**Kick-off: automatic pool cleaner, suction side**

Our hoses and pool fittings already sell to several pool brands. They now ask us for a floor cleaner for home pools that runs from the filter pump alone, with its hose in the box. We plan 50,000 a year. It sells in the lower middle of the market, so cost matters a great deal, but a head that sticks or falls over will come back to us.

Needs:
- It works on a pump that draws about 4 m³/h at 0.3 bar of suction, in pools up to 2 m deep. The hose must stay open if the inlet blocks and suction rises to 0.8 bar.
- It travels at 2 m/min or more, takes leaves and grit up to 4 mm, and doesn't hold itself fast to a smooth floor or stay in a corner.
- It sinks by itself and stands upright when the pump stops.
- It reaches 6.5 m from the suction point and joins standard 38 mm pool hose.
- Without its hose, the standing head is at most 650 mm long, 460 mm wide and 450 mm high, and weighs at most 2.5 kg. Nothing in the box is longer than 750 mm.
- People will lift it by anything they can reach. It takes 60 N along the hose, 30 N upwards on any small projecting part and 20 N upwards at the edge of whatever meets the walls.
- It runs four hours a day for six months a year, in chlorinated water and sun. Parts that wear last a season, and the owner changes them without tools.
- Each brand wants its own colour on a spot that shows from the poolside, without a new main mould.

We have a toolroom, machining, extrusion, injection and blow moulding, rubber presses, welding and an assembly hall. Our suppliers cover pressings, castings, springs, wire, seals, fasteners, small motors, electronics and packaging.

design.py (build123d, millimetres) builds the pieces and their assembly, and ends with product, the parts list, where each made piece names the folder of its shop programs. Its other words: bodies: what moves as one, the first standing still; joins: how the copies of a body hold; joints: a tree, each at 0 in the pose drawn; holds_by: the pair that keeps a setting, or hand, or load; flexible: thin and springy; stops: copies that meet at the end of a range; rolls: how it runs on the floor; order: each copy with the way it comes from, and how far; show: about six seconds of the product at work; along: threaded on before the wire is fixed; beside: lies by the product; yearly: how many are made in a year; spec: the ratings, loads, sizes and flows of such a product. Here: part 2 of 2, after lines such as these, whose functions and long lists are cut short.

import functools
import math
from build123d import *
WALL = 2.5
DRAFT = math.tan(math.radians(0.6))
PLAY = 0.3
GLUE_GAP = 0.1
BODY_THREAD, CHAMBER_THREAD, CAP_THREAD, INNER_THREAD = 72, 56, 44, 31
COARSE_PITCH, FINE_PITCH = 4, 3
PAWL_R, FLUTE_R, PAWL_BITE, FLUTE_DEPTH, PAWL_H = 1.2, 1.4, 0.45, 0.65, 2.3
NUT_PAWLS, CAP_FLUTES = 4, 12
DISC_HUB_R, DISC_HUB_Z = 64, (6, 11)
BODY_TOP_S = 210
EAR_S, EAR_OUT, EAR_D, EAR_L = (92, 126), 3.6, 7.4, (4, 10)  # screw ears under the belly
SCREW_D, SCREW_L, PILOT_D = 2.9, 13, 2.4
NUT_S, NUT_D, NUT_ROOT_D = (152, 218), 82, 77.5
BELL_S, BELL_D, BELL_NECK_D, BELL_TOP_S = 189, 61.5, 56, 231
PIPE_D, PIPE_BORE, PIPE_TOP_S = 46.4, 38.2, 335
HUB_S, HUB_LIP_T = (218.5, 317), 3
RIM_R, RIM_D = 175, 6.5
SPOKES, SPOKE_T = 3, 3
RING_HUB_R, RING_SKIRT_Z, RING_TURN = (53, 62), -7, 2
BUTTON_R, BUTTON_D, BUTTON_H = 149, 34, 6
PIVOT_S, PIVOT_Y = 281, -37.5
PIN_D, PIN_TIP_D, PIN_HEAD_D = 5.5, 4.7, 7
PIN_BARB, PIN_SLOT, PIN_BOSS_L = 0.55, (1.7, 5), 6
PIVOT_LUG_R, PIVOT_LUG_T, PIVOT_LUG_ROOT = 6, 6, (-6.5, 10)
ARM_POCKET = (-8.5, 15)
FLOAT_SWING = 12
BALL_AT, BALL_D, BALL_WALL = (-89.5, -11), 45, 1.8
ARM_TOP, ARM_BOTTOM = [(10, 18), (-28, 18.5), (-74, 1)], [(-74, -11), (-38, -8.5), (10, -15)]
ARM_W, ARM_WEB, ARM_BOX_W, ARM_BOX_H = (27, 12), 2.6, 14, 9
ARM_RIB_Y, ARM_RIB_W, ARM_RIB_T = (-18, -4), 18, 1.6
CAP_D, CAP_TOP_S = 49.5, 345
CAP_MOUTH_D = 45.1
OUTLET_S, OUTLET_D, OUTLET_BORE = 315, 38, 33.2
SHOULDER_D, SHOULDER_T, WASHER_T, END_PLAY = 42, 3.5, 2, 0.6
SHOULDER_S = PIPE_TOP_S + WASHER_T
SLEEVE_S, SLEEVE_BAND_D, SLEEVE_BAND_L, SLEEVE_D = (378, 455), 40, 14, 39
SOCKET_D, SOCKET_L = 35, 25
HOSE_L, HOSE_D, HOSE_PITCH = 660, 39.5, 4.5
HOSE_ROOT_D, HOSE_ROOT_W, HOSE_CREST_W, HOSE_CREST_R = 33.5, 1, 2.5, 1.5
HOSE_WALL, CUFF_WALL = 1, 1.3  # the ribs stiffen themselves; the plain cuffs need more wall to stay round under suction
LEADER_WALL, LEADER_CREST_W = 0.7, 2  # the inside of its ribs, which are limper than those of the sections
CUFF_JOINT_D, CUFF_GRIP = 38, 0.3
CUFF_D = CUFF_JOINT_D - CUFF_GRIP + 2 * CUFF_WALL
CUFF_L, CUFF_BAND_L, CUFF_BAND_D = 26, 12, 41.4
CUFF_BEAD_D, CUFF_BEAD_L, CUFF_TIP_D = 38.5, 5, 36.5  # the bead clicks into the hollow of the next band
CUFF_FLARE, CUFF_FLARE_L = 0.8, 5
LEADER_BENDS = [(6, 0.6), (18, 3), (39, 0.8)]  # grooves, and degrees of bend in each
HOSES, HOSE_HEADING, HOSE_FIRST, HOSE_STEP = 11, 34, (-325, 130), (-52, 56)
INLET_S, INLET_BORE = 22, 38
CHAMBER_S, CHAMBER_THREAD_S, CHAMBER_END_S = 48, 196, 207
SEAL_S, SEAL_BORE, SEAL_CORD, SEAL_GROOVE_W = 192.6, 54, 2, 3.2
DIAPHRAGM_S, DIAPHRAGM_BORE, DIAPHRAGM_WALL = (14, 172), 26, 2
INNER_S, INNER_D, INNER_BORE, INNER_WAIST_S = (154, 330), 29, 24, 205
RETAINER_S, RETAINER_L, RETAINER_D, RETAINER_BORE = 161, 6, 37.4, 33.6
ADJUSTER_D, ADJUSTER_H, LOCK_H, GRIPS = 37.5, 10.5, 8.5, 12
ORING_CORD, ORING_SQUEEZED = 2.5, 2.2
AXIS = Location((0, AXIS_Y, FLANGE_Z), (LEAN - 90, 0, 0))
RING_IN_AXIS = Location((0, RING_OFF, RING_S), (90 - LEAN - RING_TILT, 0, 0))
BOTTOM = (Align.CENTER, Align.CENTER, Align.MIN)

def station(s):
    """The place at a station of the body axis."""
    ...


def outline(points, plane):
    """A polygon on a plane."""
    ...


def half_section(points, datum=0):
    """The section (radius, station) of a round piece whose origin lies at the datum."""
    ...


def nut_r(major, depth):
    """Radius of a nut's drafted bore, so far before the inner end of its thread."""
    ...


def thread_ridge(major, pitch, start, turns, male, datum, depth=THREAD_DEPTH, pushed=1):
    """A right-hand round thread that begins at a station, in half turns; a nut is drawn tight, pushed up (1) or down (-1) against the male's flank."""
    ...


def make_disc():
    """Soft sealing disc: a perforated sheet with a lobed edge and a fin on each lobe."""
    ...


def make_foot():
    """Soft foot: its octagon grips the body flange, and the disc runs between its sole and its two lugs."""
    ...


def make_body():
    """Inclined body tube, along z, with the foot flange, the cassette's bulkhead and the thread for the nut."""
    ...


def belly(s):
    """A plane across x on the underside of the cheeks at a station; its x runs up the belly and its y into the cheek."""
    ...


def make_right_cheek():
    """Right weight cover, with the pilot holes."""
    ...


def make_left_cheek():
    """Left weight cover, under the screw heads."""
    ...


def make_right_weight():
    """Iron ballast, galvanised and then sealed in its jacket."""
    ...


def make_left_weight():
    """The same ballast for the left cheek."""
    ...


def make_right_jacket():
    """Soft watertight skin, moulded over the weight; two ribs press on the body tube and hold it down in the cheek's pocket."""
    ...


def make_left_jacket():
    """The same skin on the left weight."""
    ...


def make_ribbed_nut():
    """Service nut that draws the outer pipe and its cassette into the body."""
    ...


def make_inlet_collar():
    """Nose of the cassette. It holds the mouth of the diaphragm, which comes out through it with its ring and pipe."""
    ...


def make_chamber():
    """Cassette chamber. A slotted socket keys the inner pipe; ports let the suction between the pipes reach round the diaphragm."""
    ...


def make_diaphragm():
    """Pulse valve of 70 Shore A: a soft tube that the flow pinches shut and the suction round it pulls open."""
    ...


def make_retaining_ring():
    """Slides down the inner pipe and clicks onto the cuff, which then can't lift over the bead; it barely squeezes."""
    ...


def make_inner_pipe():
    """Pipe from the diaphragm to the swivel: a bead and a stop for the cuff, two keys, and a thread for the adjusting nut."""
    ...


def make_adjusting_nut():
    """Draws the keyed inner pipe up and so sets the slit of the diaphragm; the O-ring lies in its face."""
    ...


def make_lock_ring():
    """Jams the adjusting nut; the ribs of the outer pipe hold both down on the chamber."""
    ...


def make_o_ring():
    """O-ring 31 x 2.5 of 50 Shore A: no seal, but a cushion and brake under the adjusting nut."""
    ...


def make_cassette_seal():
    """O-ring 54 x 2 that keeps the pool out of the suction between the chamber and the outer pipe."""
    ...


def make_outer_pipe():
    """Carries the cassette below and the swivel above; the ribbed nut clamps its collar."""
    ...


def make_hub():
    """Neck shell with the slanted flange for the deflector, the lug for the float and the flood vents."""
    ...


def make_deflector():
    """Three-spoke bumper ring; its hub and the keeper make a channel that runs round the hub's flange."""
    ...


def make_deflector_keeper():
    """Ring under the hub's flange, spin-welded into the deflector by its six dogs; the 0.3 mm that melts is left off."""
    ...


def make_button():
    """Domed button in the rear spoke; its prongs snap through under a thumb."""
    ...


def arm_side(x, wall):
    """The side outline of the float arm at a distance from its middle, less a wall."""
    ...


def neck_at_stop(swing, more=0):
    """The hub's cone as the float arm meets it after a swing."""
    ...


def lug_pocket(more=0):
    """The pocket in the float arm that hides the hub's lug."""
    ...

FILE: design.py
def make_float_arm():
    """Ribbed saddle that rocks on the hub, with the lower half of the ball."""
    root, tip = ARM_W[0] / 2, ARM_W[1] / 2
    near, far = ARM_TOP[0][0], ARM_TOP[2][0]
    ball = Pos(0, *BALL_AT) * Rot(90, 0, 0) * Rot(0, 0, 45)
    r = BALL_D / 2
    with BuildPart() as half:
        loft([arm_side(0, 0), arm_side(root, root * DRAFT)])
        loft([arm_side(ARM_WEB / 2, WALL), arm_side(root, WALL - root * DRAFT)], mode=Mode.SUBTRACT)
        extrude(outline([(0, near), (root, near), (root - 1, -20), (tip, far), (0, far)], Plane.XY), BALL_D, both=True, mode=Mode.INTERSECT)
        extrude(outline([(ARM_BOX_W / 2, near), (root + 1, -ARM_BOX_H - 5), (root + 1, near)], Plane.XY), -BALL_D, dir=(0, 0, 1), mode=Mode.SUBTRACT)
        with BuildSketch(Plane.YZ):  # box round the lug
            Polygon((near, ARM_BOTTOM[2][1] + 1), (near, ARM_TOP[0][1] - 0.8), (-ARM_BOX_H, ARM_TOP[0][1]),
                    (-ARM_BOX_H, ARM_POCKET[0] - 2), align=None)
        extrude(amount=ARM_BOX_W / 2, taper=1)
        with BuildSketch(Plane.YZ):  # cross rib
            with Locations((sum(ARM_RIB_Y) / 2, 0)):
                SlotOverall(ARM_RIB_Y[1] - ARM_RIB_Y[0], ARM_RIB_T + ARM_RIB_W * DRAFT)
        extrude(amount=ARM_RIB_W / 2, taper=0.6)
    with BuildPart() as cup:
        with Locations(ball):
            Sphere(r)
        split(bisect_by=Plane.XZ.offset(-BALL_AT[0]), keep=Keep.BOTTOM)
    with BuildPart() as arm:
        add(half.part)
        mirror(about=Plane.YZ)
        add(cup.part)
        with BuildSketch(Plane.YZ.offset(-ARM_BOX_W / 2)):  # boss round the prongs of the pin
            Circle(PIN_TIP_D / 2 + 2)
        extrude(amount=-PIN_BOSS_L, taper=1)
        with Locations(ball):
            Sphere(r - BALL_WALL, mode=Mode.SUBTRACT)
        with BuildSketch(Plane((0, *BALL_AT), z_dir=(0, 1, 0))):  # step for the cap's weld
            Circle(r - BALL_WALL / 2)
        extrude(amount=1.5, mode=Mode.SUBTRACT)
        for swing in (0, FLOAT_SWING):
            add(neck_at_stop(swing), mode=Mode.SUBTRACT)
        add(lug_pocket(), mode=Mode.SUBTRACT)
        for d, side in ((PIN_D, 1), (PIN_TIP_D, -1)):
            with BuildSketch(Plane.YZ):
                Circle(d / 2 + 0.05)
            extrude(amount=side * root, taper=-0.6, mode=Mode.SUBTRACT)
    return arm.part


def make_float_cap():
    """Upper half of the ball, spin-welded to the cup; the 0.3 mm that melts is left off."""
    r = BALL_D / 2
    with BuildPart() as cap:
        with BuildSketch(Plane.XZ):
            with BuildLine():
                RadiusArc((0, r), (r, 0), r)
                Polyline((r, 0), (r - BALL_WALL / 2, 0), (r - BALL_WALL / 2, -1.4), (r - BALL_WALL, -1.4), (r - BALL_WALL, 0))
                RadiusArc((0, r - BALL_WALL), (r - BALL_WALL, 0), r - BALL_WALL)
                Line((0, r - BALL_WALL), (0, r))
            make_face()
        revolve(axis=Axis.Z)
    return cap.part


def make_float_pin():
    """Pivot of the float, pushed in by thumb after the deflector is on; pinching its prongs frees it."""
    r, head, grip = PIN_TIP_D / 2, PIN_HEAD_D / 2, ARM_BOX_W + PIN_BOSS_L + PLAY
    step = (ARM_BOX_W + PIVOT_LUG_T) / 2 - 0.3
    slot_w, slot_l = PIN_SLOT
    with BuildPart() as pin:
        revolve(half_section([(0, -1.4), (head, -1.1), (head, -0.05), (PIN_D / 2, 0), (PIN_D / 2, step), (r, step + 0.5), (r, grip),
                              (r + PIN_BARB, grip), (r + PIN_BARB, grip + 0.4), (r - 0.5, grip + 2.2), (0, grip + 2.3)]), Axis.Z)
        with BuildSketch(Plane.XZ):
            with Locations((0, grip)):
                SlotOverall(2 * slot_l + slot_w, slot_w, rotation=90)
        extrude(amount=PIN_HEAD_D / 2, both=True, mode=Mode.SUBTRACT)
        with Locations((0, r + 0.5, grip), (0, -r - 0.5, grip)):  # flats that let the pinched barb through
            Box(PIN_HEAD_D, r + 0.5, slot_l, align=BOTTOM, mode=Mode.SUBTRACT)
    return pin.part


def make_screw():
    """Stainless pan-head tapping screw."""
    r = SCREW_D / 2
    with BuildPart() as screw:
        revolve(half_section([(0, -SCREW_L), (0.3, -SCREW_L), (r, 2.3 - SCREW_L), (r, 0), (2.75, 0), (2.75, 1.4), (1.8, 2.4),
                              (0, 2.4)]), Axis.Z)
        with BuildSketch(Plane.XY.offset(2.4)):
            Rectangle(3, 0.7)
            Rectangle(0.7, 3)
        extrude(amount=-1.4, mode=Mode.SUBTRACT)
    return screw.part


# ---------------------------------------------------------------- swivel and hose

def make_swivel_cap():
    """Screws onto the outer pipe, clamps the hub and keeps the outlet in."""
    low, r, mouth, start, turns = HUB_S[1], CAP_D / 2, CAP_MOUTH_D / 2, HUB_S[1] + 4.5, 3.5
    thread = lambda s: (nut_r(CAP_THREAD, start + turns * FINE_PITCH - s), s)
    lip, bore = SHOULDER_S + SHOULDER_T + END_PLAY, OUTLET_D / 2 + PLAY
    with BuildPart() as cap:
        revolve(half_section([(mouth + 0.5, low), (r, low), (r - (CAP_TOP_S - low) * DRAFT, CAP_TOP_S), (bore, CAP_TOP_S),
                              (bore + 0.05, lip + 0.5), (bore + 0.5, lip), (SHOULDER_D / 2 + 0.6, lip), thread(start + turns * FINE_PITCH),
                              thread(start), (mouth - 0.05, low + 2.7), (mouth + 0.05, low + 0.5)], low), Axis.Z)
        fillet(cap.edges().filter_by(GeomType.CIRCLE).group_by(Axis.Z)[-1].sort_by(SortBy.RADIUS)[-1], 2)
        with BuildSketch():  # flutes in the mouth
            with PolarLocations(mouth + FLUTE_DEPTH - FLUTE_R, CAP_FLUTES):
                Circle(FLUTE_R)
        extrude(amount=PAWL_H + 0.3, taper=1, mode=Mode.SUBTRACT)
        add(thread_ridge(CAP_THREAD, FINE_PITCH, start, turns, False, low))
    return cap.part


def make_outlet_tube():
    """Swivel tube: its shoulder turns between the washer and the cap."""
    r, bore, spigot = OUTLET_D / 2, OUTLET_BORE / 2, SOCKET_D / 2
    step, top = SLEEVE_S[0], SLEEVE_S[0] + SOCKET_L
    shoulder = SHOULDER_S + SHOULDER_T
    with BuildPart() as tube:
        revolve(half_section([(bore + 0.4, OUTLET_S), (r - 0.7, OUTLET_S), (r - (SHOULDER_S - OUTLET_S) * DRAFT, OUTLET_S + 0.5),
                              (r, SHOULDER_S), (SHOULDER_D / 2, SHOULDER_S), (SHOULDER_D / 2 - 0.05, shoulder), (r, shoulder),
                              (r - (step - shoulder) * DRAFT, step), (spigot, step), (spigot - (SOCKET_L - 0.6) * DRAFT, top - 0.6),
                              (spigot - 0.8, top), (spigot - WALL, top), (spigot - WALL + SOCKET_L * DRAFT, step),
                              (bore - (step - OUTLET_S) * DRAFT, step - 5), (bore, OUTLET_S + 0.4)], OUTLET_S), Axis.Z)
    return tube.part


def make_swivel_washer():
    """Acetal washer on the end of the outer pipe: suction draws the shoulder onto it, as thrust bearing and face seal."""
    with BuildPart() as washer:
        with BuildSketch():
            Circle(SHOULDER_D / 2)
            Circle(OUTLET_D / 2 + PLAY, mode=Mode.SUBTRACT)
        extrude(amount=WASHER_T)
    return washer.part


def male_cuff(start):
    """Diameter and station along the end of a male cuff: the steep back of its bead, and the long lead-in."""
    end = start + CUFF_L
    return [(CUFF_JOINT_D, end), (CUFF_BEAD_D, end + 0.4), (CUFF_BEAD_D, end + 1.5), (CUFF_TIP_D, end + CUFF_BEAD_L)]


def make_hose_sleeve():
    """Connector, cemented to the swivel tube; its beaded spigot is the male end of a 38 mm (1.5 in) pool hose."""
    low, step = SLEEVE_S
    band, tip = low + SLEEVE_BAND_L, male_cuff(step)
    socket, spigot, r, top = SOCKET_D / 2 + GLUE_GAP, CUFF_JOINT_D / 2, SLEEVE_D / 2, tip[-1][1]
    with BuildPart() as sleeve:
        revolve(half_section([(socket + 0.5, low), (SLEEVE_BAND_D / 2, low), (SLEEVE_BAND_D / 2, band), (r, band), (r, step), (spigot, step),
                              *[(d / 2, s) for d, s in tip], (socket - (top - low) * DRAFT, top), (socket, low + 0.5)], low), Axis.Z)
    return sleeve.part


def hose_profile(grooves, wall=0, crest_w=HOSE_CREST_W, round_ribs=False):
    """The edges along the outside of a hose, or with the wall of its ribs along its bore: female cuff, band, ribs, band, male cuff."""
    cuff = CUFF_WALL if wall else 0
    lines = lambda *points: [Edge.make_line(a, b) for a, b in zip(points, points[1:])]
    plain = lambda *rows: [(d / 2 - cuff, 0, s) for d, s in rows]
    root = lambda s: (HOSE_ROOT_D / 2 - wall, 0, s)
    first = CUFF_L + CUFF_BAND_L
    last = first + (grooves - 1) * HOSE_PITCH + HOSE_ROOT_W
    end, side, step = last + CUFF_BAND_L, 0.8 * wall, 0.3 * cuff
    edges = lines(*plain((CUFF_D + CUFF_FLARE, 0), (CUFF_D, CUFF_FLARE_L), (CUFF_D, CUFF_L - 0.6 + step), (CUFF_BAND_D, CUFF_L + step),
                         (CUFF_BAND_D, first - 0.7 - 0.7 * cuff)), root(first - side))
    for k in range(grooves):
        s = first + k * HOSE_PITCH
        a, b, middle = root(s + HOSE_ROOT_W + side), root(s + HOSE_PITCH - side), s + (HOSE_ROOT_W + HOSE_PITCH) / 2
        edges += lines(root(s - side), a)
        if k < grooves - 1 and round_ribs:
            crest = [Vector(HOSE_D / 2 - HOSE_CREST_R, 0, middle) + Vector(HOSE_CREST_R, 0, 0).rotate(Axis.Y, turn) for turn in (80, 0, -80)]
            edges += [*lines(a, crest[0]), Edge.make_three_point_arc(*crest), *lines(crest[2], b)]
        elif k < grooves - 1:
            edges += lines(a, *[(HOSE_D / 2 - wall, 0, middle + way * (crest_w / 2 - side)) for way in (-1, 1)], b)
    return edges + lines(root(last + side), *plain((CUFF_BAND_D, last + 0.7 + 0.7 * cuff), (CUFF_BAND_D, end - 1 - step),
                                                   (CUFF_JOINT_D, end + 0.2 - step), *male_cuff(end)))


def hose_ends(outside, bore):
    """The two edges that close a hose's wall."""
    return Edge.make_line(bore[0] @ 0, outside[0] @ 0), Edge.make_line(outside[-1] @ 1, bore[-1] @ 1)


HOSE_GROOVES = round((HOSE_L - 2 * (CUFF_L + CUFF_BAND_L) - CUFF_BEAD_L) / HOSE_PITCH)
LEADER_TURNS = [turn for count, turn in LEADER_BENDS for _ in range(count)]


def make_hose_section():
    """Thin, deeply corrugated hose with its cuffs: it bends limply, and its ribs bear a full vacuum; their crests are flat."""
    outside, bore = hose_profile(HOSE_GROOVES), hose_profile(HOSE_GROOVES, HOSE_WALL)
    with BuildPart() as hose:
        revolve(Face(Wire([*outside, *bore, *hose_ends(outside, bore)])), Axis.Z)
    return hose.part


def bent_skin(edges, root):
    """The faces of a hose that bends in the roots of its grooves."""
    faces, place, turns = [], Location(), iter(LEADER_TURNS)
    band = lambda edge: Face.revolve(edge, 360, Axis.Z).moved(place)
    for edge in edges:
        turn = next(turns) if math.isclose((edge @ 0.5).X, root) else 0
        if not turn:
            faces.append(band(edge))
            continue
        s = (edge @ 0.5).Z - HOSE_ROOT_W / 2
        radius, margins = HOSE_ROOT_W / math.radians(turn), edge.length > HOSE_ROOT_W + 0.01
        faces += [band(Edge.make_line(edge @ 0, (root, 0, s)))] if margins else []
        faces.append(Face.revolve(Edge.make_circle(root, Plane.XY.offset(s)), turn, Axis((0, radius, s), (-1, 0, 0))).moved(place))
        place = place * Pos(0, radius, s) * Rot(-turn, 0, 0) * Pos(0, -radius, -s - HOSE_ROOT_W)
        faces += [band(Edge.make_line((root, 0, s + HOSE_ROOT_W), edge @ 1))] if margins else []
    return faces


def make_leader_hose():
    outside, bore = hose_profile(len(LEADER_TURNS), round_ribs=True), hose_profile(len(LEADER_TURNS), LEADER_WALL, LEADER_CREST_W)
    mouth, tip = hose_ends(outside, bore)
    with BuildPart() as hose:
        add(Solid(Shell(bent_skin([*outside, tip], HOSE_ROOT_D / 2) + bent_skin([mouth, *bore], HOSE_ROOT_D / 2 - LEADER_WALL))), clean=False)
    return hose.part


DEFLECTOR = AXIS * RING_IN_AXIS * Rot(0, 0, RING_TURN)
PIVOT = AXIS * Pos(0, PIVOT_Y, PIVOT_S)
SCREWS = [belly(s).location * Pos(0, -EAR_OUT, -EAR_L[0]) * Rot(180, 0, 0) for s in EAR_S]
LOOSE_HOSES = [Pos(Vector(*HOSE_FIRST, CUFF_BAND_D / 2) + Vector(HOSE_STEP) * k) * Rot(0, 0, HOSE_HEADING) * Rot(0, 90, 0) * Pos(0, 0, -HOSE_L / 2)
               for k in range(HOSES)]

if __name__ == "__main__":
    screw, hose_section = make_screw(), make_hose_section()
    assembly = Compound(children=[
        Location() * make_disc(),  # Disc-1
        Location() * make_foot(),  # Foot-1
        AXIS * make_body(),  # Body-1
        Location() * make_right_cheek(),  # Right cheek-1
        Location() * make_left_cheek(),  # Left cheek-1
        AXIS * make_right_weight(),  # Right weight-1
        AXIS * make_left_weight(),  # Left weight-1
        AXIS * make_right_jacket(),  # Right jacket-1
        AXIS * make_left_jacket(),  # Left jacket-1
        *[place * screw for place in SCREWS],  # Cheek screw
        station(NUT_S[0]) * make_ribbed_nut(),  # Ribbed nut-1
        station(INLET_S) * make_inlet_collar(),  # Inlet collar-1
        station(CHAMBER_S) * make_chamber(),  # Chamber-1
        station(DIAPHRAGM_S[0]) * make_diaphragm(),  # Diaphragm-1
        station(RETAINER_S) * make_retaining_ring(),  # Retaining ring-1
        station(INNER_S[0]) * make_inner_pipe(),  # Inner pipe-1
        station(BODY_TOP_S + ORING_SQUEEZED / 2) * make_o_ring(),  # O-ring-1
        station(BODY_TOP_S) * make_adjusting_nut(),  # Adjusting nut-1
        station(BODY_TOP_S + ADJUSTER_H) * make_lock_ring(),  # Lock ring-1
        station(SEAL_S) * make_cassette_seal(),  # Cassette seal-1
        station(BELL_S) * make_outer_pipe(),  # Outer pipe-1
        station(HUB_S[0]) * make_hub(),  # Hub-1
        DEFLECTOR * make_deflector(),  # Deflector-1
        DEFLECTOR * make_deflector_keeper(),  # Deflector keeper-1
        DEFLECTOR * Pos(0, BUTTON_R, SPOKE_T / 2) * make_button(),  # Button-1
        PIVOT * make_float_arm(),  # Float arm-1
        PIVOT * Pos(0, *BALL_AT) * Rot(90, 0, 0) * make_float_cap(),  # Float cap-1
        PIVOT * Pos(ARM_BOX_W / 2, 0, 0) * Rot(0, -90, 0) * make_float_pin(),  # Float pin-1
        station(HUB_S[1]) * make_swivel_cap(),  # Swivel cap-1
        station(OUTLET_S) * make_outlet_tube(),  # Outlet tube-1
        station(PIPE_TOP_S) * make_swivel_washer(),  # Swivel washer-1
        station(SLEEVE_S[0]) * make_hose_sleeve(),  # Hose sleeve-1
        station(SLEEVE_S[1]) * make_leader_hose(),  # Leader hose-1
        *[place * hose_section for place in LOOSE_HOSES],  # Hose section
    ])


def made(name, material, finish, **more):
    """The entry of a made piece."""
    return {name: {"folder": name.lower().replace(" ", "_"), "material": material, "finish": finish, **more}}


def screwed(copy, pitch, engaged, travel):
    """The step in which a piece is brought down the body axis and screwed home."""
    return {"put": [copy], "path": [[engaged * v for v in ALONG], [travel * v for v in ALONG]], "lead": pitch, "at": list(AXIS.position)}


def ballast_steps(side, way):
    """The steps in which a weight has its jacket moulded on and is pressed into its cheek, and the cheek is closed on the body."""
    sealed = {"group": f"{side} ballast", "steps": [{"put": [f"{side} weight-1"]}, {"put": [f"{side} jacket-1"], "in_place": "poured"}]}
    return [{"group": f"{side} half", "steps": [{"put": [f"{side} cheek-1"]}, sealed, {"put": [f"@{side} ballast"], "from": [-way, 0, 0], "travel": 60}]},
            {"put": [f"@{side} half"], "from": [way, 0, 0], "travel": 70}]


BLACK, WHITE, GREY = "black plastic", "white plastic", "grey plastic"
UP, ALONG, ACROSS, NORMAL = [0, 0, 1], list(Plane(AXIS).z_dir), list(Plane(AXIS).y_dir), list(Plane(DEFLECTOR).z_dir)
DOWN, BACK = [0, 0, -1], [-v for v in ALONG]
HOSE_COPIES = [f"Hose section-{k + 1}" for k in range(HOSES)]

product = {
    "name": "Suction-side diaphragm pool cleaner",
    "yearly": 50000,
    # The ABS, PP and LDPE that see the sun are UV-stabilised grades
    "pieces": {
        **made("Disc", "TPU", "black rubber"),
        **made("Foot", "TPU", WHITE),
        **made("Body", "ABS", BLACK),
        **made("Right cheek", "ABS", BLACK),
        **made("Left cheek", "ABS", BLACK),
        **made("Right weight", "cast iron", "zinc steel"),
        **made("Left weight", "cast iron", "zinc steel"),
        **made("Right jacket", "TPU", "black rubber"),
        **made("Left jacket", "TPU", "black rubber"),
        "Cheek screw": {"bought": "TAPPING 2.9x13", "material": "stainless steel 316", "finish": "stainless steel"},
        **made("Ribbed nut", "PP", BLACK),
        **made("Inlet collar", "ABS", GREY),
        **made("Chamber", "ABS", GREY),
        **made("Diaphragm", "TPU", "#e0c060 plastic"),
        **made("Retaining ring", "PP", WHITE),
        **made("Inner pipe", "ABS", GREY),
        "O-ring": {"bought": "ORING 31x2.5", "material": "rubber EPDM", "finish": "black rubber"},
        **made("Adjusting nut", "PP", WHITE),
        **made("Lock ring", "PP", WHITE),
        "Cassette seal": {"bought": "ORING 54x2", "material": "rubber EPDM", "finish": "black rubber"},
        **made("Outer pipe", "PP", BLACK),
        **made("Hub", "ABS", BLACK),
        **made("Deflector", "PP", BLACK),
        **made("Deflector keeper", "PP", BLACK),
        **made("Button", "PP", WHITE),
        **made("Float arm", "PP", WHITE),
        **made("Float cap", "PP", WHITE),
        **made("Float pin", "PP", WHITE),
        **made("Swivel cap", "PP", BLACK),
        **made("Outlet tube", "ASA", WHITE),
        **made("Swivel washer", "acetal (POM)", WHITE),
        **made("Hose sleeve", "ASA", WHITE),
        "Leader hose": {"bought": "corrugated pool leader hose 38 x 360, with 1.3 mm cuffs", "material": "LDPE", "finish": WHITE,
                        "grams": 55, "flexible": True},
        **made("Hose section", "LDPE", WHITE, flexible=True),
    },
    "bodies": {
        "disc": ["Disc-1", *HOSE_COPIES],
        "head": ["Foot-1", "Body-1", "Right cheek-1", "Left cheek-1", "Right weight-1", "Left weight-1", "Right jacket-1", "Left jacket-1",
                 "Cheek screw-1", "Cheek screw-2", "Ribbed nut-1", "Inlet collar-1", "Chamber-1", "Diaphragm-1", "Retaining ring-1",
                 "Inner pipe-1", "O-ring-1", "Adjusting nut-1", "Lock ring-1", "Cassette seal-1", "Outer pipe-1", "Hub-1", "Swivel cap-1",
                 "Swivel washer-1"],
        "deflector": ["Deflector-1", "Deflector keeper-1", "Button-1"],
        "float": ["Float arm-1", "Float cap-1", "Float pin-1"],
        "hose": ["Outlet tube-1", "Hose sleeve-1", "Leader hose-1"],
    },
    "joins": [
        ["Foot-1", "Body-1", "snap"],
        *[join for side in ("Right", "Left") for join in ([f"{side} jacket-1", f"{side} weight-1", "overmould"],
                                                          [f"{side} jacket-1", f"{side} cheek-1", "press"], [f"{side} cheek-1", "Body-1", "glue"])],
        ["Inlet collar-1", "Chamber-1", "glue"],
        ["Retaining ring-1", "Diaphragm-1", "snap"],
        ["Diaphragm-1", "Inner pipe-1", "press"],
        # Each nut is held by its moulded thread; what snaps is the detent that locks it
        ["Ribbed nut-1", "Body-1", "snap"],
        ["Swivel cap-1", "Outer pipe-1", "snap"],
        ["Button-1", "Deflector-1", "snap"],
        ["Deflector keeper-1", "Deflector-1", "weld"],
        ["Float cap-1", "Float arm-1", "weld"],
        ["Float pin-1", "Float arm-1", "snap"],
        ["Hose sleeve-1", "Outlet tube-1", "glue"],
        ["Leader hose-1", "Hose sleeve-1", "press"],
    ],
    "joints": [
        {"name": "head turn", "type": "hinge", "on": "disc", "moves": "head", "at": [0, 0, sum(DISC_HUB_Z) / 2], "axis": UP},
        {"name": "deflector spin", "type": "hinge", "on": "head", "moves": "deflector", "at": list(DEFLECTOR.position), "axis": NORMAL,
         "holds_by": "load"},
        {"name": "float rock", "type": "hinge", "on": "head", "moves": "float", "at": list(PIVOT.position), "axis": [-1, 0, 0],
         "range": [0, FLOAT_SWING], "holds_by": "load"},
        {"name": "hose swivel", "type": "hinge", "on": "head", "moves": "hose", "at": list(station(PIPE_TOP_S).position), "axis": ALONG,
         "holds_by": "load"},
    ],
    "stops": [{"joint": "float rock", "at": at, "between": ["Float arm-1", "Hub-1"]} for at in (0, FLOAT_SWING)],
    "order": [
        {"put": ["Body-1"]},
        *ballast_steps("Right", 1),
        *ballast_steps("Left", -1),
        {"put": ["Cheek screw-1", "Cheek screw-2"], "from": [-1, 0, 0], "travel": 70},
        {"put": ["Foot-1"], "from": DOWN, "travel": 40},
        {"group": "cassette", "steps": [
            {"put": ["Chamber-1"]},
            {"put": ["Inlet collar-1"], "from": BACK, "travel": 20},
            {"group": "valve", "steps": [
                {"put": ["Diaphragm-1"]},
                {"put": ["Inner pipe-1"], "from": ALONG, "travel": 30},
                {"put": ["Retaining ring-1"], "from": ALONG, "travel": 180}]},
            {"put": ["@valve"], "from": BACK, "travel": 320},
            {"put": ["O-ring-1"], "from": ALONG, "travel": 130},
            screwed("Adjusting nut-1", FINE_PITCH, 21, 110),
            screwed("Lock ring-1", FINE_PITCH, 12, 110),
            {"put": ["Cassette seal-1"], "from": ALONG, "travel": 145},
            screwed("Outer pipe-1", FINE_PITCH, 12, 135)]},
        {"put": ["@cassette"], "from": ALONG, "travel": 200},
        screwed("Ribbed nut-1", COARSE_PITCH, 20, 175),
        {"group": "ring", "steps": [
            {"put": ["Hub-1"]},
            {"put": ["Deflector-1"], "path": [[10 * v for v in NORMAL], [110 * v for v in ALONG]]},
            {"put": ["Deflector keeper-1"], "path": [[-4 * v for v in NORMAL], [110 * v for v in BACK]]},
            {"put": ["Button-1"], "from": NORMAL, "travel": 15}]},
        {"put": ["@ring"], "from": ALONG, "travel": 125},
        {"put": ["Swivel washer-1"], "from": ALONG, "travel": 10},
        {"put": ["Outlet tube-1"], "from": ALONG, "travel": 30},
        screwed("Swivel cap-1", FINE_PITCH, 15, 80),
        {"group": "ball", "steps": [{"put": ["Float arm-1"]}, {"put": ["Float cap-1"], "from": [-v for v in ACROSS], "travel": 15}]},
        {"put": ["@ball"], "from": [-v for v in ACROSS], "travel": 30},
        {"put": ["Float pin-1"], "from": [1, 0, 0], "travel": 30},
        {"put": ["Disc-1"], "from": DOWN, "travel": 30},
        {"put": ["Hose sleeve-1"], "from": ALONG, "travel": 35},
        {"put": ["Leader hose-1"], "from": ALONG, "travel": 35},
        {"put": HOSE_COPIES, "from": UP, "travel": 50},
    ],
    "rolls": {"along": [0, 1, 0], "wheels": []},
    "show": [
        {"move": {"roll": 40, "float rock": FLOAT_SWING}, "seconds": 0.8},
        {"move": {"roll": 130, "head turn": 55, "hose swivel": -55, "deflector spin": 150}, "seconds": 1.8},
        {"move": {"roll": 240, "head turn": -40, "hose swivel": 40, "deflector spin": 360}, "seconds": 2.2},
        {"move": {"roll": 300, "head turn": 0, "hose swivel": 0, "float rock": 0}, "seconds": 1.2},
    ],
    "beside": HOSE_COPIES,
    "spec": {
        "grams": 2000,
        "flows": [{"of": "water", "bar": 0.3, "in": list(station(INLET_S + 5).position), "out": list(station(SLEEVE_S[1] + 10).position)}],
        # The wet head, jerked up by its hose or lifted by its ball or ring
        "loads": [{"on": "Hose sleeve-1", "newtons": 60, "way": ALONG}, {"on": "Float cap-1", "newtons": 30, "way": UP},
                  {"on": "Deflector-1", "newtons": 20, "way": UP, "at": list((DEFLECTOR * Pos(0, RIM_R, 0)).position)}],
    },
}
